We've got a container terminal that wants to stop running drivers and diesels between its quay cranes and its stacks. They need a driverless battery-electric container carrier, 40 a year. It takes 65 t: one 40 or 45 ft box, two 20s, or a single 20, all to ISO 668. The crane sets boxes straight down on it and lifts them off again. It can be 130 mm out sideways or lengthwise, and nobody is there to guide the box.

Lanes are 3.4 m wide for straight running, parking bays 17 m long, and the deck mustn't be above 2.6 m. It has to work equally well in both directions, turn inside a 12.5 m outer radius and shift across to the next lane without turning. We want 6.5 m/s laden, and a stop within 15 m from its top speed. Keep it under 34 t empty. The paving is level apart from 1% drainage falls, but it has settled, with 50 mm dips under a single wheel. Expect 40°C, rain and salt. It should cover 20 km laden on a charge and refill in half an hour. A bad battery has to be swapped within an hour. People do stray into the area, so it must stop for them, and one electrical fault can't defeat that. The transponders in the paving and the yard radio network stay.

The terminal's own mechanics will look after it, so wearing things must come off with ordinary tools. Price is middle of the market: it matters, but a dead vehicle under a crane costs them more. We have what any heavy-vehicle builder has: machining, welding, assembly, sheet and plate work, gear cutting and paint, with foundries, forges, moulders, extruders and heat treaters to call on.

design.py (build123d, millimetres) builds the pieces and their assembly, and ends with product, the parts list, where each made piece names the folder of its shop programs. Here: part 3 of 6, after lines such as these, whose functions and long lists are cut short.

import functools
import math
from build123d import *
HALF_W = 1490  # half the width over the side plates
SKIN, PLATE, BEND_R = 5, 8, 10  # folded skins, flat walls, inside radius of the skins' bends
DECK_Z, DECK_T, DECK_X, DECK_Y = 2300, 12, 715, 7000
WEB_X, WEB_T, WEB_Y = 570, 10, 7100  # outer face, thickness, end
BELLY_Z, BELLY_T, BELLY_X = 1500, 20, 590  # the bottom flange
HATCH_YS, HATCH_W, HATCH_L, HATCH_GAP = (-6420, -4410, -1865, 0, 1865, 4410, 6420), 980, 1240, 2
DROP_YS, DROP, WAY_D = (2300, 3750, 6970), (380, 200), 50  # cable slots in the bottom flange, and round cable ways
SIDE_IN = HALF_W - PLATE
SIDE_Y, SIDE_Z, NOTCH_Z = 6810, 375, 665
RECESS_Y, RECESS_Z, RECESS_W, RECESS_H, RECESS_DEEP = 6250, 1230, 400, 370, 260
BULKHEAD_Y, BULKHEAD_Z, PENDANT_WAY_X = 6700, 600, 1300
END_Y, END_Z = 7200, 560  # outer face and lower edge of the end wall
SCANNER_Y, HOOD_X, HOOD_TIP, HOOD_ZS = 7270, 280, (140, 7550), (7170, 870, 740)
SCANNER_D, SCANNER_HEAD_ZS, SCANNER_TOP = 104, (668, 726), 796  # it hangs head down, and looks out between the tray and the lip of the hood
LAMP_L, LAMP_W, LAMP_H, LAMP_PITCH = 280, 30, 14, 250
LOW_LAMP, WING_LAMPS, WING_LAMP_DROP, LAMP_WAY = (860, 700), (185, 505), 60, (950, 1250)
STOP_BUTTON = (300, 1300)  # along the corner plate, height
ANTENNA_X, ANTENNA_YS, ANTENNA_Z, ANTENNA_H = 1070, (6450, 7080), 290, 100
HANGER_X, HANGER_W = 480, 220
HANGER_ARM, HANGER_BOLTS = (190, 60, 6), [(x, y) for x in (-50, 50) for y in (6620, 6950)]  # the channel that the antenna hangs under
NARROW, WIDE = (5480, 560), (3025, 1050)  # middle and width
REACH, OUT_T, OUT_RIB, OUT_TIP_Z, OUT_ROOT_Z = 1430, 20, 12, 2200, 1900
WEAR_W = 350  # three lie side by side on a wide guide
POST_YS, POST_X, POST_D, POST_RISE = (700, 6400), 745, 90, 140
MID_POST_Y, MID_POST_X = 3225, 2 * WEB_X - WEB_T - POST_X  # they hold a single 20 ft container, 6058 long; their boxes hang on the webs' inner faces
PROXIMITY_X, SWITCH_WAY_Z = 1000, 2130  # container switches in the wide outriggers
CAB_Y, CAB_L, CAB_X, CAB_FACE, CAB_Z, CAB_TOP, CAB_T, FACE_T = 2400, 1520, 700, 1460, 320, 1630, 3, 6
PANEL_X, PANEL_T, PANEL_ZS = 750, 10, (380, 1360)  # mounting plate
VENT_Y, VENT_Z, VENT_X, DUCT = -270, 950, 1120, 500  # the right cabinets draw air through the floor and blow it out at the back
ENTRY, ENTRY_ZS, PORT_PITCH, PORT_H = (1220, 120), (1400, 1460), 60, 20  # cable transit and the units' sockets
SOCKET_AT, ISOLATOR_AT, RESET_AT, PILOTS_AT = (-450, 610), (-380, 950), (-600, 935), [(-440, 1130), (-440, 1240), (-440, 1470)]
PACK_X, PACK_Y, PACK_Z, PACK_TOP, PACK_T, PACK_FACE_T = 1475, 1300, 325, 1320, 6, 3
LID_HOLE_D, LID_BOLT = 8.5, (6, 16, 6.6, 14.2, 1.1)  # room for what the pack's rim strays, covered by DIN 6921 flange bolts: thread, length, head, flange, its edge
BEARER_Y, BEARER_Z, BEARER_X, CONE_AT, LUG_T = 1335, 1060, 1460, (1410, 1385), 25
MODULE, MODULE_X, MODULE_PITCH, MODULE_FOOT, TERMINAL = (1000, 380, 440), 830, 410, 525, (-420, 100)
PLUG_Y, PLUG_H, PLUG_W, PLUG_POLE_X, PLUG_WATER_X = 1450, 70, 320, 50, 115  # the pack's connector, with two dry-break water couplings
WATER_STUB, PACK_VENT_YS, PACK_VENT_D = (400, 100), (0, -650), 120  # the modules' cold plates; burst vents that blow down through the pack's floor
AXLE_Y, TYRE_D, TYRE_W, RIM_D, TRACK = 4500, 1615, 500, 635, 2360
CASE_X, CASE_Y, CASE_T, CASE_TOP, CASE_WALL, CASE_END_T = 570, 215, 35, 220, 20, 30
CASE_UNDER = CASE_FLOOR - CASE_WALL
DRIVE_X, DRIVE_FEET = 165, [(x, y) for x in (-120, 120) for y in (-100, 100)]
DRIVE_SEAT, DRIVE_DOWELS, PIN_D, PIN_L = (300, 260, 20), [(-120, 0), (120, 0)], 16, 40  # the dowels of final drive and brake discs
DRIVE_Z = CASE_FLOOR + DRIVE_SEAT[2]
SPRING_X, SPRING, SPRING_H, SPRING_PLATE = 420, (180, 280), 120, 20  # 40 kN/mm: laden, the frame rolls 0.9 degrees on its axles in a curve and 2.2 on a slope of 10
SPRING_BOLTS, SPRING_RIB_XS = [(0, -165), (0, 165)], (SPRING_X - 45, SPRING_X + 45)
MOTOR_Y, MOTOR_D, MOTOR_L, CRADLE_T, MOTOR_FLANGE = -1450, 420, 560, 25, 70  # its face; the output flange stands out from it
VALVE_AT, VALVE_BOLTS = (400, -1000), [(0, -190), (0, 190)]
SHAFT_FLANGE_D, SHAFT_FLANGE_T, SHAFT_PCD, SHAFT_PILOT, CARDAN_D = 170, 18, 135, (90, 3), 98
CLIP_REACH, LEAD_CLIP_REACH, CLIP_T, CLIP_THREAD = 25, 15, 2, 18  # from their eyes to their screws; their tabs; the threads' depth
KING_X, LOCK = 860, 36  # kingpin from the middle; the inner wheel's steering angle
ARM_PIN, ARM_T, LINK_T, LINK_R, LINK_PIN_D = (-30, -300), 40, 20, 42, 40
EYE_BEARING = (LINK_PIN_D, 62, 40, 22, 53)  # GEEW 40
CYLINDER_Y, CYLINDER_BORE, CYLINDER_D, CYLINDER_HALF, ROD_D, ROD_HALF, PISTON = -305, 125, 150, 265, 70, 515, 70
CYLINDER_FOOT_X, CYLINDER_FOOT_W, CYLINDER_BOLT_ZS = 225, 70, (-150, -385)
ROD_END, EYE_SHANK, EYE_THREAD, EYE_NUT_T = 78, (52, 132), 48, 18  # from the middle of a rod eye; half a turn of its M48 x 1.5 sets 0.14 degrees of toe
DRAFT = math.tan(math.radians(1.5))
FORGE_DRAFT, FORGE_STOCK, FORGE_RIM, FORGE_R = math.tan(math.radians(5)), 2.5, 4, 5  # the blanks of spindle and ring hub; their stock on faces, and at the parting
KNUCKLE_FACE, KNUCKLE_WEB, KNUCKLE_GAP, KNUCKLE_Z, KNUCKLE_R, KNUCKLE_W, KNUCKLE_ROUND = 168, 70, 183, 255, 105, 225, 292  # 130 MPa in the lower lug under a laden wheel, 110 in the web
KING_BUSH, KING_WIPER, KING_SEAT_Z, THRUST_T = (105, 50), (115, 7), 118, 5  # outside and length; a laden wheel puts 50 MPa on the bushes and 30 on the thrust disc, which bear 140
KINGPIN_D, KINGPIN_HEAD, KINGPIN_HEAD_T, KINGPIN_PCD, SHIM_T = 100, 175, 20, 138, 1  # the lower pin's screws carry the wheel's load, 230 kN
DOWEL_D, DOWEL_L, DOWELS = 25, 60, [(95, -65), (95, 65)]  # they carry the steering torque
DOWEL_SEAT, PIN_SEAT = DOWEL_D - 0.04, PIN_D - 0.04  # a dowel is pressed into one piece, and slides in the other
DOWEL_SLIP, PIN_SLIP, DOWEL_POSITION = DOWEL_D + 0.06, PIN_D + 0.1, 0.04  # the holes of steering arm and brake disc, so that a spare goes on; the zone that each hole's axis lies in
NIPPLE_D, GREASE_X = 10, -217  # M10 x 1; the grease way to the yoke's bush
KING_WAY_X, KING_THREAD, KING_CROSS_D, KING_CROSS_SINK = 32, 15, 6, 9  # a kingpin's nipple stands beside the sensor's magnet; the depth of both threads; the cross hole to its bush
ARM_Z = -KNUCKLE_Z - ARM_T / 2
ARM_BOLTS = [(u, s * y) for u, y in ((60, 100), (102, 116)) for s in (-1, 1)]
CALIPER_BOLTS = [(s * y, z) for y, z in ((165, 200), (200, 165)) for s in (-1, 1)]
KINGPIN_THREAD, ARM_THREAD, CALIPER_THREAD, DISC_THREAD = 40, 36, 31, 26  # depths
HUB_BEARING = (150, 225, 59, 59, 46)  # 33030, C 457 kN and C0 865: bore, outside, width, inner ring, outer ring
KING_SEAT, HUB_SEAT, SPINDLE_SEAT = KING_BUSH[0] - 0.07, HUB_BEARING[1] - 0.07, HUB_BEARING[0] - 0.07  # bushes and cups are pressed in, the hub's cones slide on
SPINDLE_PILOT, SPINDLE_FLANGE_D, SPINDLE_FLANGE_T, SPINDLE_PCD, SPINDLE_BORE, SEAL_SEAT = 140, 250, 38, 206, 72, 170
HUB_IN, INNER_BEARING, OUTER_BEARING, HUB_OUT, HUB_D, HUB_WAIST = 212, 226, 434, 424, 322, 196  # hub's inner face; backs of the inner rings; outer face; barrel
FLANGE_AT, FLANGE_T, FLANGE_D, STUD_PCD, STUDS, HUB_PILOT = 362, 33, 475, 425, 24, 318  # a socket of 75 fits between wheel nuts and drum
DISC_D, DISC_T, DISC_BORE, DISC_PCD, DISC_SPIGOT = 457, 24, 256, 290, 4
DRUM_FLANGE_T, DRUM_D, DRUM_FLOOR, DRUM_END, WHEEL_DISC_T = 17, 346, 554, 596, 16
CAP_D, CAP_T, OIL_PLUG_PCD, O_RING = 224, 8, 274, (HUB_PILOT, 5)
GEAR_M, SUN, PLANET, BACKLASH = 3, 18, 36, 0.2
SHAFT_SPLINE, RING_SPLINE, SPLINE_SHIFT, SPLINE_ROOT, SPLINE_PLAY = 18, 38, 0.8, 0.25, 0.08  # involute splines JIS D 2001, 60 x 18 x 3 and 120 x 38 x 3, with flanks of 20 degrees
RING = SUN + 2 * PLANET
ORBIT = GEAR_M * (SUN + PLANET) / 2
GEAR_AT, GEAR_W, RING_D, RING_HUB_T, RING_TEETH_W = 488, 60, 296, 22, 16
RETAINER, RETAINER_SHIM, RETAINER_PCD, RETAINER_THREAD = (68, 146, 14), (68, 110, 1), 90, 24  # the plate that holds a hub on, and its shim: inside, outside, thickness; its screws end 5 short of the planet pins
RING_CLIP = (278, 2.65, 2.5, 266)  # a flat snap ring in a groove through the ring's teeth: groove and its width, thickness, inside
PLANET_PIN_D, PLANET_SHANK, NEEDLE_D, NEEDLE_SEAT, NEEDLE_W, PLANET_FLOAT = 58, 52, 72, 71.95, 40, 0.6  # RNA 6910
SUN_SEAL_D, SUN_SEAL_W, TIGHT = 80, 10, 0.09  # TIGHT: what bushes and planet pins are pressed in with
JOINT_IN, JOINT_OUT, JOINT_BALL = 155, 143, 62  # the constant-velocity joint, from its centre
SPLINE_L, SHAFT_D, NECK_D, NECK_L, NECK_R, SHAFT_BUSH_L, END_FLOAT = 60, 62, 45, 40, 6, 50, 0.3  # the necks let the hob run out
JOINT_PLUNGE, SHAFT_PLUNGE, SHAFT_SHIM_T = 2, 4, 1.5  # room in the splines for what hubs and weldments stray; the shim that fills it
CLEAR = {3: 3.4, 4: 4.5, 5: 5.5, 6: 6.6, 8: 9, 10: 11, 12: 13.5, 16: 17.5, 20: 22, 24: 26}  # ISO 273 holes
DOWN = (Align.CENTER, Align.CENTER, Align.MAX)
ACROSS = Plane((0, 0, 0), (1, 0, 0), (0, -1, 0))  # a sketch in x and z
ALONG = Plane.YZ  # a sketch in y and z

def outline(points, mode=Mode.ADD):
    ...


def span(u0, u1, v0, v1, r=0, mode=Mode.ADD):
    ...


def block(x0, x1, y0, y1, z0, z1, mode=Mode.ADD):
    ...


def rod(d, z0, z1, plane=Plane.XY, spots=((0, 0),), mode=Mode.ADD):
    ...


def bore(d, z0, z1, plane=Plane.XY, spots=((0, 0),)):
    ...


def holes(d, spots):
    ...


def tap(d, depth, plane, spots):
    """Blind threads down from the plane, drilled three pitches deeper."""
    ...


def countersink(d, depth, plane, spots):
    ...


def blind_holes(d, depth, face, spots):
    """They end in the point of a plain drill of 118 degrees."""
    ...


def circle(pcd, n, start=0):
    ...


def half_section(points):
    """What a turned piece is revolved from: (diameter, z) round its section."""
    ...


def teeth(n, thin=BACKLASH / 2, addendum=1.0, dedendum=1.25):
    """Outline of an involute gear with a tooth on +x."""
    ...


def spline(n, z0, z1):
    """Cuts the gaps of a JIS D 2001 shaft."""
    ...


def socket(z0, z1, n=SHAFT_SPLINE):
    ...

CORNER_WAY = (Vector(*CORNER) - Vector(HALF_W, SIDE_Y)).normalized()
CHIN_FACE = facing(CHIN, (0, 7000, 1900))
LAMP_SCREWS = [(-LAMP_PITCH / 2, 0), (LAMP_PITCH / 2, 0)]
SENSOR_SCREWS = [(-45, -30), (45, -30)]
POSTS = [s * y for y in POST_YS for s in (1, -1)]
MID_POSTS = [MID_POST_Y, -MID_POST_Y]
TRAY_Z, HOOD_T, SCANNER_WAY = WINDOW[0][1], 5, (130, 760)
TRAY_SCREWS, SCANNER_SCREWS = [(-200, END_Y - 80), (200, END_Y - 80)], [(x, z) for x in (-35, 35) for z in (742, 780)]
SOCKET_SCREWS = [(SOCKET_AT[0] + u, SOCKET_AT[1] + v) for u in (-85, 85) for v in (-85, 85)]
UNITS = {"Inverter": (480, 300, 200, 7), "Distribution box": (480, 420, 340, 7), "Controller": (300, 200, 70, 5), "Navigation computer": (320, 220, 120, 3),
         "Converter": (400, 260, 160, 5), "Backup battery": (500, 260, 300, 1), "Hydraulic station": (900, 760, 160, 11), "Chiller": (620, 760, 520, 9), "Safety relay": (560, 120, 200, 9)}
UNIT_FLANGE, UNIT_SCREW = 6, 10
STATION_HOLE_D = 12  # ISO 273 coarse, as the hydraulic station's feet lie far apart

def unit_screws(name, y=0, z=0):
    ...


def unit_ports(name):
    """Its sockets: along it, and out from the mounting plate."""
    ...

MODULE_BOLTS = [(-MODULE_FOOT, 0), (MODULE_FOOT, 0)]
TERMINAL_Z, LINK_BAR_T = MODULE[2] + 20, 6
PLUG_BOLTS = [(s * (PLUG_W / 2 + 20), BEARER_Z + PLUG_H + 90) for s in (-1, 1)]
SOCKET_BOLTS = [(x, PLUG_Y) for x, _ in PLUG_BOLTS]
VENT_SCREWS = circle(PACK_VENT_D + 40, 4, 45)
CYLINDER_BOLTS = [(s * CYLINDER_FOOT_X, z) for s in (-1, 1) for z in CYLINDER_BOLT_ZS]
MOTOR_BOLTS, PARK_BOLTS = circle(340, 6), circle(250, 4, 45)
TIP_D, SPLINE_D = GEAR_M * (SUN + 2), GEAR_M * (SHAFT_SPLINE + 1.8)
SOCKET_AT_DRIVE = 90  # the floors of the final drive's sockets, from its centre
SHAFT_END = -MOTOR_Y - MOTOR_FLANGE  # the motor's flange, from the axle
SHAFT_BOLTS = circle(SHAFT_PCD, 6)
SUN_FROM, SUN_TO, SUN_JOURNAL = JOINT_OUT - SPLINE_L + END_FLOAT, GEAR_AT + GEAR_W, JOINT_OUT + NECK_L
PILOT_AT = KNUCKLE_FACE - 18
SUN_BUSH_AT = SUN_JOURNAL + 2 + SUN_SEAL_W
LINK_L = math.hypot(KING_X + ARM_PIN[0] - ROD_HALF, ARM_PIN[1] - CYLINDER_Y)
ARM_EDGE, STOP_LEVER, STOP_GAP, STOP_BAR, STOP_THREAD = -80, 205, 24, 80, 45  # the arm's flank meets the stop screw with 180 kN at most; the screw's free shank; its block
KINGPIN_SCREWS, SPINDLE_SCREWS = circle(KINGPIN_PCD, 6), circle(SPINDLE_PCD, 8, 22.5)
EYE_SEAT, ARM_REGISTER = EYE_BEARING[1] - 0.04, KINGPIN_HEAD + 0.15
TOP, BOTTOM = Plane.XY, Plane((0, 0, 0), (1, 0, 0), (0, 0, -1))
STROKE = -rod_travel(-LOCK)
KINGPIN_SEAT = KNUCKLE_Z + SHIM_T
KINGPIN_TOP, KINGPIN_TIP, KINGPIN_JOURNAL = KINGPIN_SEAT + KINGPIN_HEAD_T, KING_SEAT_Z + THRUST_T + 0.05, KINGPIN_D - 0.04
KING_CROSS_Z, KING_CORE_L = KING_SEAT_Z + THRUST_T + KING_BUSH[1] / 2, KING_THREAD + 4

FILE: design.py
def make_kingpin():
    """Grease goes down beside the axis to the thrust disc, and across to both sides of the bush. The blind thread on the axis takes the sensor's magnet."""
    tip, d, head, way = KINGPIN_TIP, KINGPIN_JOURNAL, TOP.offset(KINGPIN_TOP), (KING_WAY_X, 0)
    with BuildPart() as part:
        revolve(half_section([(0, tip), (d - 3, tip), (d, tip + 1.5), (d, KINGPIN_SEAT), (KINGPIN_HEAD, KINGPIN_SEAT), (KINGPIN_HEAD, KINGPIN_TOP - 1), (KINGPIN_HEAD - 2, KINGPIN_TOP), (0, KINGPIN_TOP)]), Axis.Z)
        bore(CLEAR[16], KINGPIN_SEAT, KINGPIN_TOP, spots=KINGPIN_SCREWS)
        bore(NIPPLE_D - 1, tip, KINGPIN_TOP, spots=[way])
        blind_holes(NIPPLE_D - 1, KING_CORE_L, head, [(0, 0)])
        bore(NIPPLE_D, -KING_THREAD, 0, head, [way, (0, 0)])
        with Locations(*[Plane((s * d / 2, 0, KING_CROSS_Z), z_dir=(s, 0, 0)) for s in (-1, 1)]):
            CounterSinkHole(KING_CROSS_D / 2, KING_CROSS_SINK / 2, KINGPIN_D / 2, 90)
    return part.part


def make_thrust_disc():
    """Floats under the bush, on the floor of the yoke's bore; its hole holds grease."""
    with BuildPart() as part:
        with BuildSketch(Plane.XY.offset(KING_SEAT_Z)):
            Circle(KING_BUSH[0] / 2 - 0.5)
            holes(20, [(0, 0)])
        extrude(amount=THRUST_T)
    return part.part


def make_kingpin_shim():
    """Its thickness is picked at assembly, to set the end play."""
    with BuildPart() as part:
        with BuildSketch(Plane.XY.offset(KNUCKLE_Z)):
            Circle(KINGPIN_HEAD / 2 - 1)
            holes(KINGPIN_D + 2, [(0, 0)])
            holes(CLEAR[16], KINGPIN_SCREWS)
        extrude(amount=SHIM_T)
    return part.part


def make_steering_arm():
    u, y = ARM_PIN
    with BuildPart() as part:
        with BuildSketch() as arm:
            outline([(126, 140), (20, 140), (-110, 70), (-110, -70), (ARM_EDGE, -130), (ARM_EDGE, y - 50), (u + 50, y - 50), (u + 50, y + 20), (126, -140)])
            fillet([v for v in arm.vertices() if v.Y < y], 49)
            fillet([v for v in arm.vertices() if v.Y > -150], 15)
            holes(ARM_REGISTER, [(0, 0)])
            holes(EYE_SEAT, [ARM_PIN])
            holes(CLEAR[20], ARM_BOLTS)
            holes(DOWEL_SLIP, DOWELS)
        extrude(amount=ARM_T / 2, both=True)
    return part.part


def make_steering_stop():
    with BuildPart() as part:
        block(-STOP_BAR / 2, STOP_BAR / 2, -STOP_BAR / 2, CASE_UNDER - ARM_Z, -STOP_BAR, 0)
        tap(24, STOP_THREAD, TOP, [(0, 0)])
    return part.part


def make_track_link():
    with BuildPart() as part:
        with BuildSketch():
            SlotCenterToCenter(LINK_L, 2 * LINK_R)
            holes(LINK_PIN_D, [(-LINK_L / 2, 0), (LINK_L / 2, 0)])
        extrude(amount=LINK_T)
    return part.part


LINK_GAP, CLIP_GROOVE = 0.5, (37.5, 1.85)  # the gap lets a link lean by 3 mm on its spherical bearings; the groove is for a DIN 471 circlip
LINK_STACK = ARM_T + 2 * (LINK_T + LINK_GAP)


def make_link_pin():
    d, groove, (root, width) = LINK_PIN_D - 0.06, -LINK_STACK - 0.1, CLIP_GROOVE
    with BuildPart() as part:
        revolve(half_section([(0, 8), (54, 8), (54, 0), (d, 0), (d, groove), (root, groove), (root, groove - width), (d, groove - width), (d, groove - 7), (d - 2, groove - 8), (0, groove - 8)]), Axis.Z)
    return part.part


# ---------------------------------------------------------------- hubs; z runs outward along the wheel's axis, from the kingpin
SPINDLE_NECK, SPINDLE_SINK, RING_AT = 120, 21, OUTER_BEARING + RING_HUB_T
FLANGE_OUT = FLANGE_AT + FLANGE_T
WHEEL_AT = FLANGE_OUT + DRUM_FLANGE_T
INNER_CUP, OUTER_CUP = INNER_BEARING + HUB_BEARING[2], OUTER_BEARING - HUB_BEARING[2]
SLEEVE_AT, RETAINER_TOP = OUTER_CUP - 3, RING_AT + RETAINER[2]  # the outer bearing sits on the ring hub's sleeve
SPINDLE_RUN_OUT, SPINDLE_END = (SLEEVE_AT + 22, SLEEVE_AT + 42), RING_AT - RETAINER_SHIM[2]
SPINDLE_TAPER, SPINDLE_PILOTED, RUN_OUT_D = (INNER_CUP + 15, SLEEVE_AT - 8), SPINDLE_NECK - 0.04, SPINDLE_NECK - 9  # neck and spline centre the ring hub
RING_FROM, RING_TEETH_AT, RING_HUB_SHOULDER = HUB_OUT + 4, RING_AT - RING_TEETH_W, HUB_BEARING[0] + 30
RING_GROOVES = [(RING_TEETH_AT - 0.1 - RING_CLIP[1], RING_TEETH_AT - 0.1), (RING_AT + 0.1, RING_AT + 0.1 + RING_CLIP[1])]
RETAINER_SCREWS = circle(RETAINER_PCD, 12)
SEAL_D, SEAL_AT, SEAL_W, GATE_FLAT = 230, HUB_IN - DISC_SPIGOT, 15, FLANGE_D / 2 - 2
STUD_SPOTS, DISC_SCREWS, PLANETS = circle(STUD_PCD, STUDS), circle(DISC_PCD, 12), circle(2 * ORBIT, 3)
DISC_DOWELS = circle(DISC_PCD, 6, 15)  # they take the calipers' 38 kNm with 230 MPa of shear
DRUM_SCREWS, OIL_PLUG = circle(STUD_PCD, 2, 180 / STUDS), circle(OIL_PLUG_PCD, 1, 60)  # the screws keep the drum on when the wheel is off
DRUM_MOUTH, DRUM_LAND, DRUM_PILOT, DRUM_STOCK = RING_D + 16, 250, DRUM_D - 0.3, 2  # the land is what is milled of its floor; the pilot centres the wheel
GROOVE_D, GROOVE_W = O_RING[0] + 2 * O_RING[1] + 3, 3.8
PAD_D, WASHER_T = 24, DRUM_FLOOR - SUN_TO


def forging(section, parting):
    """A round blank from (radius, z) round its section. All corners are rounded but those on the parting and on the axis."""
    with BuildPart() as part:
        with BuildSketch(ACROSS) as sketch:
            outline(section)
            fillet([sketch.vertices().sort_by_distance((r, z))[0] for r, z in section if r and z != parting], FORGE_R)
        revolve(axis=Axis.Z)
    return part.part


def drafted(r, z, *heights):
    """Points of a forged wall that has radius r at z, and narrows upward; downward, if the heights fall."""
    way = 1 if heights[-1] > heights[0] else -1
    return [(r - way * FORGE_DRAFT * (height - z), height) for height in heights]


SPINDLE_PARTING, RING_HUB_PARTING = KNUCKLE_FACE + SPINDLE_FLANGE_T / 2, RING_AT - RING_TEETH_W / 2


def spindle_forging():
    s = FORGE_STOCK
    foot, back, front, shoulder, tip = PILOT_AT - s, KNUCKLE_FACE - s, KNUCKLE_FACE + SPINDLE_FLANGE_T + s, INNER_BEARING + s, SPINDLE_END + s
    rim = SPINDLE_FLANGE_D / 2 + FORGE_RIM - FORGE_DRAFT * (front - SPINDLE_PARTING)
    return forging([(0, foot), *drafted(SPINDLE_PILOT / 2 + s, foot, back, foot)[::-1], (rim, back), *drafted(rim, front, SPINDLE_PARTING, front),
                    *drafted(SEAL_SEAT / 2 + s, shoulder, front, tip), (0, tip)], SPINDLE_PARTING)


def make_spindle():
    flange, seat, end, bush_end = KNUCKLE_FACE + SPINDLE_FLANGE_T, SPINDLE_SEAT, SPINDLE_END, SUN_BUSH_AT + SHAFT_BUSH_L
    neck, (a, b) = SPINDLE_PILOTED, SPINDLE_RUN_OUT
    with BuildPart() as part:
        revolve(half_section([(SUN_SEAL_D, PILOT_AT), (SPINDLE_PILOT - 2.06, PILOT_AT), (SPINDLE_PILOT - 0.06, PILOT_AT + 1), (SPINDLE_PILOT - 0.06, KNUCKLE_FACE), (SPINDLE_FLANGE_D, KNUCKLE_FACE),
                              (SPINDLE_FLANGE_D, flange), (SEAL_SEAT, flange), (SEAL_SEAT, INNER_BEARING - 2), (SEAL_SEAT - 2, INNER_BEARING), (seat, INNER_BEARING), (seat, SPINDLE_TAPER[0]),
                              (neck, SPINDLE_TAPER[1]), (neck, a), (RUN_OUT_D, a), (RUN_OUT_D, b), (neck, b), (neck, end - 1),
                              (neck - 2, end), (SPINDLE_BORE - 4, end), (SPINDLE_BORE - 4, bush_end), (SPINDLE_BORE, bush_end),
                              (SPINDLE_BORE, SUN_BUSH_AT), (SUN_SEAL_D, SUN_BUSH_AT)]), Axis.Z)
        spline(RING_SPLINE, b, end)
        tap(10, RETAINER_THREAD, TOP.offset(end), RETAINER_SCREWS)
        bore(CLEAR[20], KNUCKLE_FACE, flange, spots=SPINDLE_SCREWS)
        bore(32, flange - SPINDLE_SINK, flange, spots=SPINDLE_SCREWS)
    return part.part


def retainer(size):
    inside, outside, t = size
    with BuildPart() as part:
        with BuildSketch():
            Circle(outside / 2)
            holes(inside, [(0, 0)])
            holes(CLEAR[10], RETAINER_SCREWS)
        extrude(amount=t)
    return part.part


def make_retaining_plate():
    """Holds the ring hub, and with it the hub's bearings, on the spindle."""
    return retainer(RETAINER)


def make_retaining_shim():
    """Its thickness is picked at assembly, to set the bearings' play."""
    return retainer(RETAINER_SHIM)


def hub_casting(stock=0):
    """Its parting is the back of the flange."""
    inner, outer, root = HUB_IN - DISC_SPIGOT - stock, HUB_OUT + stock, HUB_D + 2 * DRAFT * (FLANGE_AT - HUB_IN)
    core = lambda z: (HUB_WAIST / 2 + DRAFT * abs(z - FLANGE_AT), z)
    wall = lambda d, z: (d / 2 - DRAFT * abs(z - FLANGE_AT), z)
    corners = [wall(root, FLANGE_AT), (HUB_PILOT / 2 - 0.05 + 1.5 * stock, FLANGE_OUT + stock)]
    with BuildPart() as part:
        with BuildSketch(ACROSS) as section:
            outline([core(FLANGE_AT), core(inner), wall(root, inner), corners[0], wall(FLANGE_D, FLANGE_AT), wall(FLANGE_D, FLANGE_OUT + stock), corners[1], (HUB_PILOT / 2 - 0.05 + stock, outer), core(outer)])
            for corner, r in zip(corners, (15, 2 * stock)):
                if r:
                    fillet(section.vertices().sort_by_distance(corner)[0], r)
        revolve(axis=Axis.Z)
    return part.part


def make_hub():
    with BuildPart() as part:
        add(hub_casting())
        with BuildSketch(Plane.XY.offset(HUB_IN)):  # leaves the spigot that centres the brake disc
            Circle(HUB_D)
            holes(DISC_BORE - 0.1, [(0, 0)])
        extrude(amount=-DISC_SPIGOT, mode=Mode.SUBTRACT)
        bore(SEAL_D, SEAL_AT, SEAL_AT + SEAL_W)
        bore(HUB_SEAT, HUB_IN, INNER_CUP)
        bore(HUB_SEAT, OUTER_CUP, HUB_OUT)
        bore(20, FLANGE_AT, FLANGE_OUT, spots=STUD_SPOTS)
        bore(10, FLANGE_AT, FLANGE_OUT, spots=DRUM_SCREWS)
        block(GATE_FLAT, FLANGE_D, -FLANGE_D, FLANGE_D, FLANGE_AT, FLANGE_OUT, Mode.SUBTRACT)  # where the runner is milled off
        tap(12, DISC_THREAD, BOTTOM.offset(-HUB_IN), DISC_SCREWS)
        bore(PIN_SEAT, HUB_IN, HUB_IN + PIN_L / 2, spots=DISC_DOWELS)
    return part.part


def drum_casting(stock=0):
    """Its parting is the flange's face."""
    face, floor, more = FLANGE_OUT - stock, DRUM_FLOOR - DRUM_STOCK, DRUM_STOCK * bool(stock)
    wall = lambda d, z: (d / 2 - DRAFT * (z - FLANGE_OUT), z)
    pilot = [(DRUM_PILOT / 2 + 1.3 * more, WHEEL_AT + more), (DRUM_PILOT / 2 + more, WHEEL_AT + WHEEL_DISC_T), (DRUM_PILOT / 2, WHEEL_AT + WHEEL_DISC_T + 3), wall(DRUM_D, WHEEL_AT + WHEEL_DISC_T + 6)]
    with BuildPart() as part:
        with BuildSketch(ACROSS) as section:
            outline([(0, floor), wall(DRUM_MOUTH, floor), wall(DRUM_MOUTH, face), wall(FLANGE_D, face), wall(FLANGE_D, WHEEL_AT + more), *pilot, wall(DRUM_D, DRUM_END - 10),
                     wall(DRUM_D - 20 - 2 * stock, DRUM_END + stock), (0, DRUM_END + stock)])
            fillet([section.vertices().sort_by_distance(corner)[0] for corner in [wall(DRUM_MOUTH, floor)] + pilot[:bool(stock)]], 4)
        revolve(axis=Axis.Z)
    return part.part


def make_planet_drum():
    with BuildPart() as part:
        add(drum_casting())
        bore(HUB_PILOT, FLANGE_OUT, HUB_OUT + 2)
        bore(GROOVE_D, FLANGE_OUT, FLANGE_OUT + GROOVE_W)  # squeezes the O-ring by 24% against the hub's flange
        bore(DRUM_LAND, FLANGE_OUT, DRUM_FLOOR)
        bore(CLEAR[20], FLANGE_OUT, WHEEL_AT, spots=STUD_SPOTS)
        countersink(10, DRUM_FLANGE_T, TOP.offset(WHEEL_AT), DRUM_SCREWS)
        bore(PLANET_SHANK, DRUM_FLOOR, DRUM_END, spots=PLANETS)
        bore(PAD_D, DRUM_FLOOR, DRUM_END)
        bore(20, SUN_TO, DRUM_END, spots=OIL_PLUG)
    return part.part


def make_hub_cap():
    """Its screws draw the planet pins onto their shoulders."""
    with BuildPart() as part:
        rod(CAP_D, DRUM_END, DRUM_END + CAP_T)
        countersink(10, CAP_T, TOP.offset(DRUM_END + CAP_T), PLANETS)
    return part.part


def make_thrust_pad():
    with BuildPart() as part:
        revolve(half_section([(0, SUN_TO + END_FLOAT), (NECK_D - 3, SUN_TO + END_FLOAT), (NECK_D - 3, DRUM_FLOOR), (PAD_D + 0.04, DRUM_FLOOR), (PAD_D + 0.04, DRUM_END - 2), (PAD_D - 1, DRUM_END - 1), (0, DRUM_END - 1)]), Axis.Z)
    return part.part


def make_planet():
    with BuildPart() as part:
        extrude(Plane.XY.offset(GEAR_AT) * teeth(PLANET), GEAR_W, dir=(0, 0, 1))
        bore(NEEDLE_SEAT, GEAR_AT, SUN_TO)
    return part.part


def make_planet_pin():
    head, d, shank, end = GEAR_AT - PLANET_FLOAT, PLANET_PIN_D - 0.04, PLANET_SHANK + TIGHT, DRUM_END - 0.5
    with BuildPart() as part:
        revolve(half_section([(0, head - 6), (76, head - 6), (76, head), (d, head), (d, DRUM_FLOOR), (shank, DRUM_FLOOR), (shank, end - 1), (shank - 1, end), (0, end)]), Axis.Z)
        tap(10, 22, TOP.offset(end), [(0, 0)])
    return part.part


def make_planet_washer():
    with BuildPart() as part:
        rod(84, DRUM_FLOOR - WASHER_T, DRUM_FLOOR)
        bore(PLANET_PIN_D + 0.4, 0, DRUM_END)
    return part.part


def ring_teeth():
    return Rot(0, 0, 180 / RING) * teeth(RING, -BACKLASH / 2, 1.25, 0.9)


def make_ring_gear():
    """Floats on the ring hub's teeth between two circlips, and so shares the load among the planets."""
    with BuildPart() as part:
        rod(RING_D, RING_FROM, SUN_TO - 1)
        extrude(ring_teeth(), SUN_TO, dir=(0, 0, 1), mode=Mode.SUBTRACT)
        for groove in RING_GROOVES:
            bore(RING_CLIP[0], *groove)
    return part.part


def ring_hub_blank():
    tip, minor, seat, shoulder, pilot_end = GEAR_M * (RING + 2), GEAR_M * RING_SPLINE, SPINDLE_SEAT, RING_HUB_SHOULDER, SPINDLE_RUN_OUT[1] - 5
    with BuildPart() as part:
        revolve(half_section([(SPINDLE_NECK + 2.2, SLEEVE_AT), (seat - 3, SLEEVE_AT), (seat, SLEEVE_AT + 1.5), (seat, OUTER_BEARING), (shoulder, OUTER_BEARING), (shoulder, RING_TEETH_AT), (tip, RING_TEETH_AT),
                              (tip, RING_AT), (minor, RING_AT), (minor, pilot_end), (SPINDLE_NECK + 0.02, pilot_end), (SPINDLE_NECK + 0.02, SLEEVE_AT + 1.1)]), Axis.Z)
    return part.part


def ring_hub_forging():
    """With the web of its hole punched out."""
    s = FORGE_STOCK
    foot, back, front = SLEEVE_AT - s, RING_TEETH_AT - s, RING_AT + s
    rim, hole, shoulder = GEAR_M * (RING + 2) / 2 + FORGE_RIM - FORGE_DRAFT * (front - RING_HUB_PARTING), GEAR_M * RING_SPLINE / 2 - s, RING_HUB_SHOULDER / 2 + s
    waist, step = hole - FORGE_DRAFT * (RING_HUB_PARTING - foot), OUTER_BEARING - s
    return forging([(waist, RING_HUB_PARTING), (hole, foot), *drafted(SPINDLE_SEAT / 2 + s, foot, step, foot)[::-1], (shoulder, step), (shoulder + back - step, back), (rim, back),
                    *drafted(rim, front, RING_HUB_PARTING, front), (waist + FORGE_DRAFT * (front - RING_HUB_PARTING), front)], RING_HUB_PARTING)


def make_ring_hub():
    """Centred on the spindle's neck, and splined to it against the ring gear's 8 kNm."""
    with BuildPart() as part:
        add(ring_hub_blank())
        socket(SLEEVE_AT, RING_AT, RING_SPLINE)
        extrude(Plane.XY.offset(RING_TEETH_AT) * (Face(Wire.make_circle(RING_D)) - Rot(0, 0, 180 / RING) * teeth(RING, addendum=1.2)), RING_TEETH_W, dir=(0, 0, 1), mode=Mode.SUBTRACT)
    return part.part


def disc_casting(stock):
    """Its parting is its outer face."""
    top, foot = HUB_IN + stock, HUB_IN - DISC_T - stock
    lean = 2 * DRAFT * (top - foot)
    with BuildPart() as part:
        revolve(half_section([(DISC_BORE - 2 * stock - lean, top), (DISC_D + 2 * stock + lean, top), (DISC_D + 2 * stock, foot), (DISC_BORE - 2 * stock, foot)]), Axis.Z)
    return part.part


def make_brake_disc():
    with BuildPart() as part:
        with BuildSketch(Plane.XY.offset(HUB_IN)):
            Circle(DISC_D / 2)
            holes(DISC_BORE, [(0, 0)])
            holes(CLEAR[12], DISC_SCREWS)
            holes(PIN_SLIP, DISC_DOWELS)
        extrude(amount=-DISC_T)
    return part.part


# ---------------------------------------------------------------- bought: fasteners
HEXAGON = {6: (10, 4, 5.2), 8: (13, 5.3, 6.8), 10: (16, 6.4, 8.4), 12: (18, 7.5, 10.8), 16: (24, 10, 14.8), 20: (30, 12.5, 18), 24: (36, 15, 21.5)}  # across flats, bolt head, nut
CAP_HEAD = {3: 5.5, 5: 8.5, 6: 10, 8: 13, 10: 16, 12: 18, 16: 24, 20: 30}


def hexagon(across, z0, z1, mode=Mode.ADD):
    extrude(Plane.XY.offset(z0) * Face(Wire.make_polygon(circle(across / math.cos(math.pi / 6), 6))), z1 - z0, dir=(0, 0, 1), mode=mode)


@functools.cache
def screw(standard, d, length):
    with BuildPart() as part:
        rod(d, -length, 0)
        if standard == "ISO4017":
            hexagon(HEXAGON[d][0], 0, HEXAGON[d][1])
        elif standard == "ISO4762":
            rod(CAP_HEAD[d], 0, d)
            hexagon(0.8 * d, d / 2, d, Mode.SUBTRACT)
        else:
            Cone(d / 2, 1.12 * d, 0.62 * d, align=DOWN)
            hexagon(0.6 * d, -0.35 * d, 0, Mode.SUBTRACT)
    return part.part


def make_pack_lid_screw():
    d, length, head, flange, edge = LID_BOLT
    with BuildPart() as part:
        rod(d, -length, 0)
        rod(flange, 0, edge)
        hexagon(HEXAGON[d][0], 0, head)
    return part.part


def nut(d):
    with BuildPart() as part:
        hexagon(HEXAGON[d][0], 0, HEXAGON[d][2])
        bore(d, 0, 2 * d)
    return part.part


def ring(inside, outside, width):
    with BuildPart() as part:
        rod(outside, 0, width)
        bore(inside, 0, width)
    return part.part


def make_sensor_nut():
    with BuildPart() as part:
        hexagon(24, 0, 4)
        bore(18, 0, 4)
    return part.part


def dowel(d, length):
    with BuildPart() as part:
        rod(d, -length / 2, length / 2)
        chamfer(part.edges().filter_by(GeomType.CIRCLE), 1.5)
    return part.part


def make_oil_plug():
    with BuildPart() as part:
        rod(25, 0, 4)
        rod(20, -14, 0)
        hexagon(10, -3.5, 4, Mode.SUBTRACT)
    return part.part


def make_o_ring():
    with BuildPart() as part:
        Torus(sum(O_RING) / 2, O_RING[1] / 2)
    return part.part


def make_circlip():
    with BuildPart() as part:
        rod(48, -1.75, 0)
        bore(CLIP_GROOVE[0], -2, 0)
        block(0, 30, -3, 3, -2, 0, Mode.SUBTRACT)
    return part.part


def make_ring_clip():
    with BuildPart() as part:
        add(ring(RING_CLIP[3], RING_CLIP[0], RING_CLIP[2]))
        block(0, RING_D, -25, 25, 0, RING_CLIP[2], Mode.SUBTRACT)
    return part.part


def studded(head, height, d, length, across=0):
    """A small unit with a round or hexagon head above z = 0 and its thread below."""
    with BuildPart() as part:
        rod(d, -length, 0)
        if across:
            hexagon(across, 0, height / 3)
        rod(head, 0, height)
        chamfer(part.edges().group_by(Axis.Z)[-1], head / 10)
    return part.part


def m18_sensor(length):
    """A threaded barrel with its sensing face at z = 1."""
    with BuildPart() as part:
        rod(18, -length, 0)
        rod(16, 0, 1)
    return part.part


def make_door_latch():
    with BuildPart() as part:
        rod(10, -20, 0)
        rod(60, 0, 6)
        block(-8, 8, -45, 45, 6, 22)
        fillet(part.edges().filter_by(Axis.Z).filter_by(lambda e: abs(e.center().Y) > 40), 7)
    return part.part


# ---------------------------------------------------------------- bought: bearings and drive units
def race(size):
    """Diameters of the cone on which a taper roller bearing's two parts meet, at the outer ring's back and face."""
    d, outside, _, _, cup = size
    return 0.3 * d + 0.7 * outside, 0.3 * d + 0.7 * outside + 0.42 * cup


def bearing_cup(size):
    (small, large), outside, width = race(size), size[1], size[4]
    with BuildPart() as part:
        revolve(half_section([(small, 0), (outside, 0), (outside, width), (large, width)]), Axis.Z)
    return part.part


def bearing_cone(size):
    (small, large), (d, outside, total, width, cup) = race(size), size
    shoulder, slope = d + 0.4 * (outside - d), (large - small) / cup
    with BuildPart() as part:
        revolve(half_section([(d, total - width + 1), (small + slope * (total - width + 1) - 0.08, total - width + 1), (large - 0.08, cup), (shoulder, cup + 4), (shoulder, total), (d, total)]), Axis.Z)
    return part.part


def spherical_inner(size):
    d, _, width, _, ball = size
    with BuildPart() as part:
        Sphere(ball / 2)
        Box(ball, ball, width, mode=Mode.INTERSECT)
        bore(d, -width, width)
    return part.part


def spherical_outer(size):
    _, outside, _, width, ball = size
    with BuildPart() as part:
        rod(outside, -width / 2, width / 2)
        Sphere(ball / 2 + 0.05, mode=Mode.SUBTRACT)
    return part.part


def eye_bearing(outside, width):
    d, _, inner, _, ball = EYE_BEARING
    with BuildPart() as part:
        rod(outside, -width / 2, width / 2)
        rod(ball - 7, -inner / 2, inner / 2)
        bore(d, -inner, inner)
    return part.part


WHEEL_MIDDLE, BEAD = TRACK / 2 - KING_X, 165  # a 13.00 rim is 330 between its flanges


def make_tyre():
    seat, crown, wide = RIM_D / 2, TYRE_D / 2, TYRE_W / 2
    with BuildPart() as part:
        with BuildSketch(ACROSS.shift_origin((0, 0, WHEEL_MIDDLE))):
            with BuildLine():
                for s in (-1, 1):
                    Polyline((seat, s * (BEAD - 65)), (seat, s * BEAD), (seat + 65, s * BEAD))
                    ThreePointArc((seat + 65, s * BEAD), (600, s * wide), (crown - 45, s * 222))
                    ThreePointArc((crown - 45, s * 222), (crown - 12, s * 203), (crown, s * 170))
                    ThreePointArc((seat, s * (BEAD - 65)), (600, s * (wide - 40)), (crown - 85, s * 170))
                Line((crown, -170), (crown, 170))
                Line((crown - 85, -170), (crown - 85, 170))
            make_face()
            with Locations(*[(crown, v) for v in (-120, -45, 45, 120)]):
                Rectangle(50, 18, mode=Mode.SUBTRACT)
        revolve(axis=Axis.Z)
    return part.part


def make_rim():
    a, b, well = WHEEL_MIDDLE - BEAD, WHEEL_MIDDLE + BEAD, RIM_D - 25
    with BuildPart() as part:
        revolve(half_section([(well, a - 25), (RIM_D + 110, a - 25), (RIM_D + 126, a - 12), (RIM_D + 126, a), (RIM_D, a), (RIM_D, b), (RIM_D + 126, b), (RIM_D + 126, b + 12), (RIM_D + 110, b + 25),
                              (well, b + 25), (well, WHEEL_AT + WHEEL_DISC_T), (DRUM_D, WHEEL_AT + WHEEL_DISC_T), (DRUM_D, WHEEL_AT + 4), (DRUM_D + 8, WHEEL_AT), (well, WHEEL_AT)]), Axis.Z)
        bore(CLEAR[20], WHEEL_AT, WHEEL_AT + WHEEL_DISC_T, spots=STUD_SPOTS)
    return part.part


def make_caliper():
    """Floats over the disc, on the knuckle's face. Disc springs in its two chambers apply it, and oil lets it off."""
    face, slot = ALONG.offset(KNUCKLE_FACE), HUB_IN - DISC_T - KNUCKLE_FACE
    with BuildPart() as part:
        with BuildSketch(face):
            Circle(KNUCKLE_ROUND - 4)
            span(-225, 225, 135, KNUCKLE_ROUND, 0, Mode.INTERSECT)
            span(-170, 170, 130, 172, 0, Mode.SUBTRACT)
            holes(CLEAR[20], CALIPER_BOLTS)
        extrude(amount=slot - 0.5)
        with BuildSketch(face):
            Circle(KNUCKLE_ROUND - 4)
            span(-125, 125, 172, KNUCKLE_ROUND, 0, Mode.INTERSECT)
        extrude(amount=110)
        rod(108, 110, 170, face, [(-57, 226), (57, 226)])
        bore(DISC_D + 8, slot - 0.5, slot + DISC_T + 0.5, face)
    return part.part

def make_cardan_shaft():
    """Its slip end slides in the final drive."""
    start, flange = SOCKET_AT_DRIVE + SHAFT_PLUNGE, SHAFT_END - SHAFT_FLANGE_T
    with BuildPart() as part:
        rod(SPLINE_D, start, DRIVE_X + 5)
        spline(SHAFT_SPLINE, start, DRIVE_X + 5)
        rod(76, DRIVE_X + 5, flange)
        for z in (DRIVE_X + 50, flange - 45):
            for plane in (ALONG, ACROSS):
                rod(36, -CARDAN_D / 2 + 4, CARDAN_D / 2 - 4, plane, [(0, z)])
        rod(SHAFT_FLANGE_D, flange, SHAFT_END)
        rod(SHAFT_PILOT[0] - 0.04, SHAFT_END, SHAFT_END + SHAFT_PILOT[1] - 0.5)
        bore(CLEAR[12], flange, SHAFT_END, spots=SHAFT_BOLTS)
    return part.part


def make_joint_ball():
    with BuildPart() as part:
        Sphere(JOINT_BALL)
        rod(50, -90, 0)
        rod(86, -JOINT_IN, -88)
        socket(-JOINT_IN, SPLINE_L + JOINT_PLUNGE - JOINT_IN)
    return part.part


def make_joint_bell():
    with BuildPart() as part:
        Sphere(JOINT_BALL + 20)
        rod(86, 0, JOINT_OUT)
        Sphere(JOINT_BALL + 0.1, mode=Mode.SUBTRACT)
        Cone(205, 0, 100, align=DOWN, mode=Mode.SUBTRACT)
        socket(JOINT_OUT - SPLINE_L, JOINT_OUT)
    return part.part


DRIVE_COLLAR = (110, 135)


def make_final_drive_case():
    with BuildPart() as part:
        rod(320, -110, 110, ALONG)
        rod(150, -DRIVE_X, DRIVE_X, ALONG)
        rod(170, 0, DRIVE_X - 10, ACROSS)
        block(-145, 145, -125, 125, DRIVE_Z, -100)
        bore(90.1, -DRIVE_X, DRIVE_X, ALONG)
        bore(90.1, 0, DRIVE_X, ACROSS)
        for plane in (ALONG, ALONG.rotated((0, 0, 180)), ACROSS):
            bore(110.2, DRIVE_COLLAR[0] - 0.1, DRIVE_COLLAR[1] + 0.1, plane)
        bore(16, DRIVE_Z, DRIVE_Z + 32, spots=DRIVE_FEET)
        bore(PIN_D + 0.02, DRIVE_Z, DRIVE_Z + PIN_L / 2 + 2, spots=DRIVE_DOWELS)
    return part.part


def drive_sleeve(start):
    with BuildPart() as part:
        rod(90, start, DRIVE_X - 10)
        rod(110, *DRIVE_COLLAR)
        socket(SOCKET_AT_DRIVE, DRIVE_X)
    return part.part


def make_motor_stator():
    """z runs from its face to its tail."""
    with BuildPart() as part:
        rod(MOTOR_D, 0, MOTOR_L)
        chamfer(part.edges().filter_by(GeomType.CIRCLE), 12)
        for z in range(70, MOTOR_L - 60, 70):
            rod(MOTOR_D + 16, z, z + 14)
        rod(230, -20, 0)
        block(-130, 130, 150, 300, 300, 520)  # terminal box
        bore(260, 60, MOTOR_L - 60)
        bore(70.06, -20, MOTOR_L)
        bore(16, 0, 32, spots=MOTOR_BOLTS)
        bore(10, MOTOR_L - 25, MOTOR_L, spots=PARK_BOLTS)
    return part.part


def make_motor_rotor():
    with BuildPart() as part:
        rod(70, -MOTOR_FLANGE, MOTOR_L + 80)
        rod(258, 60.5, MOTOR_L - 60.5)
        rod(SHAFT_FLANGE_D, -MOTOR_FLANGE, 22 - MOTOR_FLANGE)
        bore(12, -MOTOR_FLANGE, 22 - MOTOR_FLANGE, spots=SHAFT_BOLTS)
        bore(SHAFT_PILOT[0], -MOTOR_FLANGE, SHAFT_PILOT[1] - MOTOR_FLANGE)
    return part.part


def make_parking_brake():
    with BuildPart() as part:
        rod(280, 0, 15)
        rod(220, 15, 120)
        chamfer(part.edges().group_by(Axis.Z)[-1], 10)
        bore(70.4, 0, 85)
        bore(CLEAR[10], 0, 15, spots=PARK_BOLTS)
    return part.part


CYLINDER_AT = ALONG.shift_origin((0, CYLINDER_Y, ARM_Z))
FOOT_T, ROD_THREAD = 25, EYE_SHANK[1] + 10


def make_cylinder_barrel():
    room = STROKE + PISTON / 2 + 5
    with BuildPart() as part:
        rod(CYLINDER_D, -CYLINDER_HALF, CYLINDER_HALF, CYLINDER_AT)
        for s in (-1, 1):
            x, half = s * CYLINDER_FOOT_X, CYLINDER_FOOT_W / 2
            block(x - half, x + half, -CASE_Y - FOOT_T, -CASE_Y, CYLINDER_BOLT_ZS[1] - 25, CYLINDER_BOLT_ZS[0] + 25)
            block(x - half, x + half, CYLINDER_Y, -CASE_Y, ARM_Z - 65, ARM_Z + 65)
            rod(40, 0, CYLINDER_D / 2 + 15, ACROSS.offset(-CYLINDER_Y), [(x, ARM_Z)])  # port
        bore(CYLINDER_BORE, -room, room, CYLINDER_AT)
        bore(ROD_D + 0.1, -CYLINDER_HALF, CYLINDER_HALF, CYLINDER_AT)
        bore(CLEAR[20], CASE_Y, CASE_Y + FOOT_T, ACROSS, CYLINDER_BOLTS)
    return part.part


def make_cylinder_rod():
    with BuildPart() as part:
        rod(ROD_D, ROD_END - ROD_HALF, ROD_HALF - ROD_END, CYLINDER_AT)
        rod(CYLINDER_BORE - 0.1, -PISTON / 2, PISTON / 2, CYLINDER_AT)
        for ends in ((ROD_END - ROD_HALF, ROD_THREAD - ROD_HALF), (ROD_HALF - ROD_THREAD, ROD_HALF - ROD_END)):
            bore(EYE_THREAD, *ends, CYLINDER_AT)
    return part.part


def make_rod_eye():
    with BuildPart() as part:
        add(eye_bearing(92, 34))
        block(-EYE_SHANK[0], -30, -28, 28, -17, 17)
        rod(EYE_THREAD, -EYE_SHANK[1], -EYE_SHANK[0], ALONG)
    return part.part


def make_rod_eye_nut():
    with BuildPart() as part:
        hexagon(65, 0, EYE_NUT_T)
        bore(EYE_THREAD, 0, EYE_NUT_T)
    return part.part


def make_rubber_spring():
    with BuildPart() as part:
        with BuildSketch():
            RectangleRounded(*SPRING, 30)
        extrude(amount=-SPRING_H)
        block(-SPRING[0] / 2, SPRING[0] / 2, -190, 190, -10, 0)
        bore(CLEAR[12], -10, 0, spots=SPRING_BOLTS)
    return part.part


ACCUMULATORS = [(0, -90), (0, 90)]


def flanged_case(size, feet, d, flange=UNIT_FLANGE):
    """A case of this length, width and height on a base plate with holes at its feet."""
    with BuildPart() as part:
        with BuildSketch():
            RectangleRounded(*size[:2], 12)
        extrude(amount=size[2])
        chamfer(part.edges().group_by(Axis.Z)[-1], 6)
        with BuildSketch():
            RectangleRounded(*[max(size[k], 2 * max(f[k] for f in feet) + 2.6 * d) for k in (0, 1)], 6)
            holes(CLEAR[d], feet)
        extrude(amount=flange)
    return part.part


def make_valve_block():
    with BuildPart() as part:
        add(flanged_case((150, 320, 110), VALVE_BOLTS, 12, 15))
        rod(45, -130, 130, ALONG, [(-60, 55), (60, 55)])  # solenoids
        bore(30, 80, 110, spots=ACCUMULATORS)
    return part.part


def make_accumulator():
    with BuildPart() as part:
        rod(160, 30, 330)
        fillet(part.edges().filter_by(GeomType.CIRCLE), 60)
        hexagon(50, 0, 35)
        rod(30, -25, 0)
    return part.part


# ---------------------------------------------------------------- bought: electrics
def cabinet_unit(name):
    w, h, depth, _ = UNITS[name]
    with BuildPart() as part:
        if name == "Hydraulic station":  # tank, with the motor pump, the emergency pump, the hand pump and the oil cooler on it
            add(flanged_case((w, h, 30), unit_screws(name), UNIT_SCREW))
            bore(STATION_HOLE_D, 0, UNIT_FLANGE, spots=unit_screws(name))
            block(-w / 2, w / 2, -h / 2, 0, 0, 560)
            block(-340, 340, h / 2 - 80, h / 2, 0, depth)  # manifold
            rod(280, -400, 120, ALONG, [(135, 230)])
            rod(170, 120, 300, ALONG, [(135, 230)])
            rod(130, -380, -60, ALONG, [(60, 470)])
            block(300, 440, 0, 260, 120, 340)
            rod(30, -330, 0, ACROSS, [(330, 460)])
            block(-20, 240, 0, 110, 420, 540)
        else:
            add(flanged_case((w, h, depth), unit_screws(name), UNIT_SCREW))
            if name == "Chiller":
                bore(460, depth - 60, depth, spots=[(0, 80)])
                rod(130, depth - 60, depth - 10, spots=[(0, 80)])
                for side, mode in ((DUCT / 2, Mode.ADD), (DUCT / 2 - 2, Mode.SUBTRACT)):  # its outlet duct, to the grille in the cabinet's back
                    block(-side, side, -side, side, CAB_X + CAB_T + 2 - PANEL_X - PANEL_T, 0, mode)
            else:
                with Locations((0, 0, depth)), GridLocations(w / 8, 0, 6, 1):
                    Box(w / 40, 0.7 * h, 16)
        rod(40, -h / 2 - PORT_H, -h / 2, ACROSS, unit_ports(name))
    return part.part


def make_cable_transit():
    """Its two lips snap over the cabinet's wall."""
    with BuildPart() as part:
        for lip, z0, z1 in ((0, 0, CAB_T), (1.5, CAB_T, 10), (12, -12, 0)):
            with BuildSketch(Plane.XY.offset(z0)):
                RectangleRounded(ENTRY[0] + 2 * lip, ENTRY[1] + 2 * lip, 20 + lip)
                with GridLocations(PORT_PITCH, ENTRY_ZS[1] - ENTRY_ZS[0], 20, 2):
                    Circle(17, mode=Mode.SUBTRACT)
            extrude(amount=z1 - z0)
    return part.part


def grommet(hole, t):
    with BuildPart() as part:
        revolve(half_section([(hole - 15, -3), (hole + 7, -3), (hole + 7, 0), (hole, 0), (hole, t), (hole + 3, t), (hole - 2, t + 4), (hole - 15, t + 4)]), Axis.Z)
    return part.part


def make_slot_trim():
    """Lines a cable slot in the bottom flange."""
    with BuildPart() as part:
        for lip, z0, z1 in ((8, -3, 0), (0, 0, BELLY_T), (1.5, BELLY_T, BELLY_T + 4)):
            with BuildSketch(Plane.XY.offset(z0)):
                SlotOverall(DROP[0] + 2 * lip, DROP[1] + 2 * lip, rotation=90)
                SlotOverall(DROP[0] - 12, DROP[1] - 12, rotation=90, mode=Mode.SUBTRACT)
            extrude(amount=z1 - z0)
    return part.part


def p_clip(eye, outside, width, reach, thread):
    with BuildPart() as part:
        with BuildSketch(ACROSS):
            span(-outside / 4, reach + width / 2, 0, CLIP_T)
            with Locations((0, outside / 2)):
                Circle(outside / 2)
            holes(eye, [(0, outside / 2)])
        extrude(amount=width / 2, both=True)
        bore(CLEAR[thread], 0, CLIP_T, spots=[(reach, 0)])
    return part.part


def make_battery_module():
    terminals = [(TERMINAL[0], s * TERMINAL[1]) for s in (-1, 1)]
    with BuildPart() as part:
        add(flanged_case(MODULE, MODULE_BOLTS, 10, 15))
        rod(40, MODULE[2], TERMINAL_Z, spots=terminals)
        bore(10, TERMINAL_Z - 22, TERMINAL_Z, spots=terminals)
        rod(30, MODULE[2], TERMINAL_Z, spots=[(WATER_STUB[0], s * WATER_STUB[1]) for s in (-1, 1)])
    return part.part


PLUG_POLES = [(s * x, 0) for s in (-1, 1) for x in (PLUG_POLE_X, PLUG_WATER_X)]


def make_pack_socket():
    with BuildPart() as part:
        add(flanged_case((PLUG_W, 130, PLUG_H), [(x, 0) for x, _ in SOCKET_BOLTS], 6, 10))
        bore(30.4, PLUG_H - 45, PLUG_H, spots=PLUG_POLES)
    return part.part


def make_pack_plug():
    z = BEARER_Z + PLUG_H + 2
    with BuildPart() as part:
        block(-PLUG_W / 2, PLUG_W / 2, PACK_Y, PLUG_Y + 65, z, z + 110)
        block(-PLUG_W / 2 - 40, PLUG_W / 2 + 40, PACK_Y, PACK_Y + 10, z - 10, z + 110)
        rod(30, z - 42, z, spots=[(x, PLUG_Y) for x, _ in PLUG_POLES])
        bore(CLEAR[6], -PACK_Y - 10, 0, ACROSS, PLUG_BOLTS)
    return part.part


def make_pack_vent():
    with BuildPart() as part:
        rod(PACK_VENT_D + 65, 0, 6)
        rod(PACK_VENT_D - 2, -25, 0)
        bore(PACK_VENT_D - 12, -20, 6)
        bore(CLEAR[6], 0, 6, spots=VENT_SCREWS)
    return part.part


def make_antenna():
    with BuildPart() as part:
        with BuildSketch(Plane.XY.offset(ANTENNA_Z)):
            span(-ANTENNA_X, ANTENNA_X, *ANTENNA_YS, 30)
        extrude(amount=ANTENNA_H)
        bore(12, ANTENNA_Z + ANTENNA_H - 25, ANTENNA_Z + ANTENNA_H, spots=ANTENNA_HOLES)
    return part.part


ANTENNA_HOLES = [(s * HANGER_X + x, y) for s in (1, -1) for x, y in HANGER_BOLTS]


def make_scanner():
    back = HOOD_ZS[0] + HOOD_T
    with BuildPart() as part:
        rod(SCANNER_D, *SCANNER_HEAD_ZS, spots=[(0, SCANNER_Y)])
        chamfer(part.edges().group_by(Axis.Z)[0], 8)
        block(-55, 55, back, SCANNER_Y + 55, SCANNER_HEAD_ZS[1], SCANNER_TOP)
        bore(6, -back - 14, -back, ACROSS, SCANNER_SCREWS)
    return part.part


def make_strip_lamp():
    with BuildPart() as part:
        with BuildSketch():
            SlotOverall(LAMP_L, LAMP_W)
            holes(CLEAR[5], LAMP_SCREWS)
        extrude(amount=LAMP_H / 2)
        with BuildSketch():
            SlotOverall(LAMP_PITCH - 25, LAMP_W - 6)
        extrude(amount=LAMP_H)
    return part.part


def make_range_sensor():
    with BuildPart() as part:
        block(-60, 60, -42, 42, 0, 5)
        with BuildSketch(Plane.XY.offset(5)):
            span(-55, 55, -12, 38, 18)
        extrude(amount=85)
        bore(CLEAR[5], 0, 5, spots=SENSOR_SCREWS)
    return part.part


RADIO_SHELF = Plane((0, 0, 0), (1, 0, 0), (0, -CHIN_FACE.z_dir.Y, CHIN_FACE.z_dir.Z))  # level, on the leaning chin; y runs outward


def make_radio():
    with BuildPart() as part:
        with BuildSketch(RADIO_SHELF):
            span(-38, 38, -20, 100, 15)
        extrude(amount=-8)
        rod(70, 0, 25, RADIO_SHELF, [(0, 60)])
        split(bisect_by=Plane.XY)
        block(-60, 60, -42, 42, 0, 5)
        bore(CLEAR[5], 0, 5, spots=SENSOR_SCREWS)
    return part.part


def panel_unit(head=0, height=0):
    """A unit for a 22.3 mm panel hole, which its fixing ring holds from behind."""
    with BuildPart() as part:
        rod(29.5, 0, 11)
        if head:
            rod(head, 11, height)
        rod(22, -47, 0)
    return part.part


def make_stop_button():
    with BuildPart() as part:
        revolve(half_section([(22, 0), (70, 0), (80, 30), (74, 30), (66, 3), (22, 3)]), Axis.Z)  # guard
        add(panel_unit())
    return part.part


def make_stop_button_head():
    with BuildPart() as part:
        rod(40, 20, 39)
        fillet(part.edges().group_by(Axis.Z)[-1], 9)
        rod(18, 11, 20)
    return part.part


def make_charging_socket():
    with BuildPart() as part:
        block(-100, 100, -100, 100, 0, 8)
        rod(180, 8, 95)
        fillet(part.edges().group_by(Axis.Z)[-1], 20)
        rod(136, -90, 0)
        bore(CLEAR[6], 0, 8, spots=[(u - SOCKET_AT[0], v - SOCKET_AT[1]) for u, v in SOCKET_SCREWS])
    return part.part


# ---------------------------------------------------------------- places; rear before front, left before right
def each(places, *moves):
    """Every move made from every place."""
    return [place * move for place in places for move in moves]


def at(plane, spots=((0, 0),), z=0):
    return [plane.location * Pos(u, v, z) for u, v in spots]


def beneath(z, spots):
    """Screws that are driven upward."""
    return [Pos(x, y, z) * Rot(180, 0, 0) for x, y in spots]


def both(x=0, y=0, z=0):
    return Pos(x, y, z), Pos(-x, -y, z)


HERE = [Pos(0, 0, 0)]
ENDS = SIDES = [Rot(0, 0, 0), Rot(0, 0, 180)]
OVER, OUTWARD, REARWARD = Rot(0, 180, 0), ALONG.location, Rot(-90, 0, 0)
NARROWS, WIDES, CABINETS = (each(SIDES, *both(y=y)) for y in (NARROW[0], WIDE[0], CAB_Y))
GUIDES = NARROWS + WIDES
RIBS = each(NARROWS, *both(y=(NARROW[1] - OUT_RIB) / 2)) + each(WIDES, *both(y=(WIDE[1] - OUT_RIB) / 2))
WAYS = {WEB_T: each(SIDES, *at(ALONG, [(s * WIDE[0], SWITCH_WAY_Z) for s in (1, -1)], WEB_X - WEB_T)), PLATE: each(ENDS, *[Pos(s * LAMP_WAY[0], END_Y - PLATE, LAMP_WAY[1]) * REARWARD for s in (1, -1)]),
        SKIN: [Pos(PENDANT_WAY_X, -BULKHEAD_Y - SKIN / 2, RECESS_Z) * REARWARD]}  # the round cable ways, by the wall's thickness
WEAR_PLATES = NARROWS + each(WIDES, *both(y=WEAR_W)) + WIDES
PINS = each(SIDES, *[Pos(0, y, 0) for y in POSTS], *[Pos(POST_X + MID_POST_X, y, 0) * Rot(0, 0, 180) for y in MID_POSTS])
HATCHES = [Pos(0, y, DECK_Z) for y in HATCH_YS]
SIDE_PLATES = each(ENDS, *both(x=HALF_W - PLATE / 2))
CORNER_TURN = math.degrees(math.atan2(-CORNER_WAY.X, CORNER_WAY.Y))
CORNERS = each(ENDS, *[Pos(s * HALF_W, SIDE_Y, 0) * Rot(0, 0, s * CORNER_TURN) * Pos(-s * SKIN / 2, 0, 0) for s in (1, -1)])
BUTTONS = [place * Pos(s * SKIN / 2, *STOP_BUTTON) * Rot(0, s * 90, 0) for place, s in zip(CORNERS, (1, -1, 1, -1))]
RECESS = Pos(SIDE_IN, -RECESS_Y, RECESS_Z)
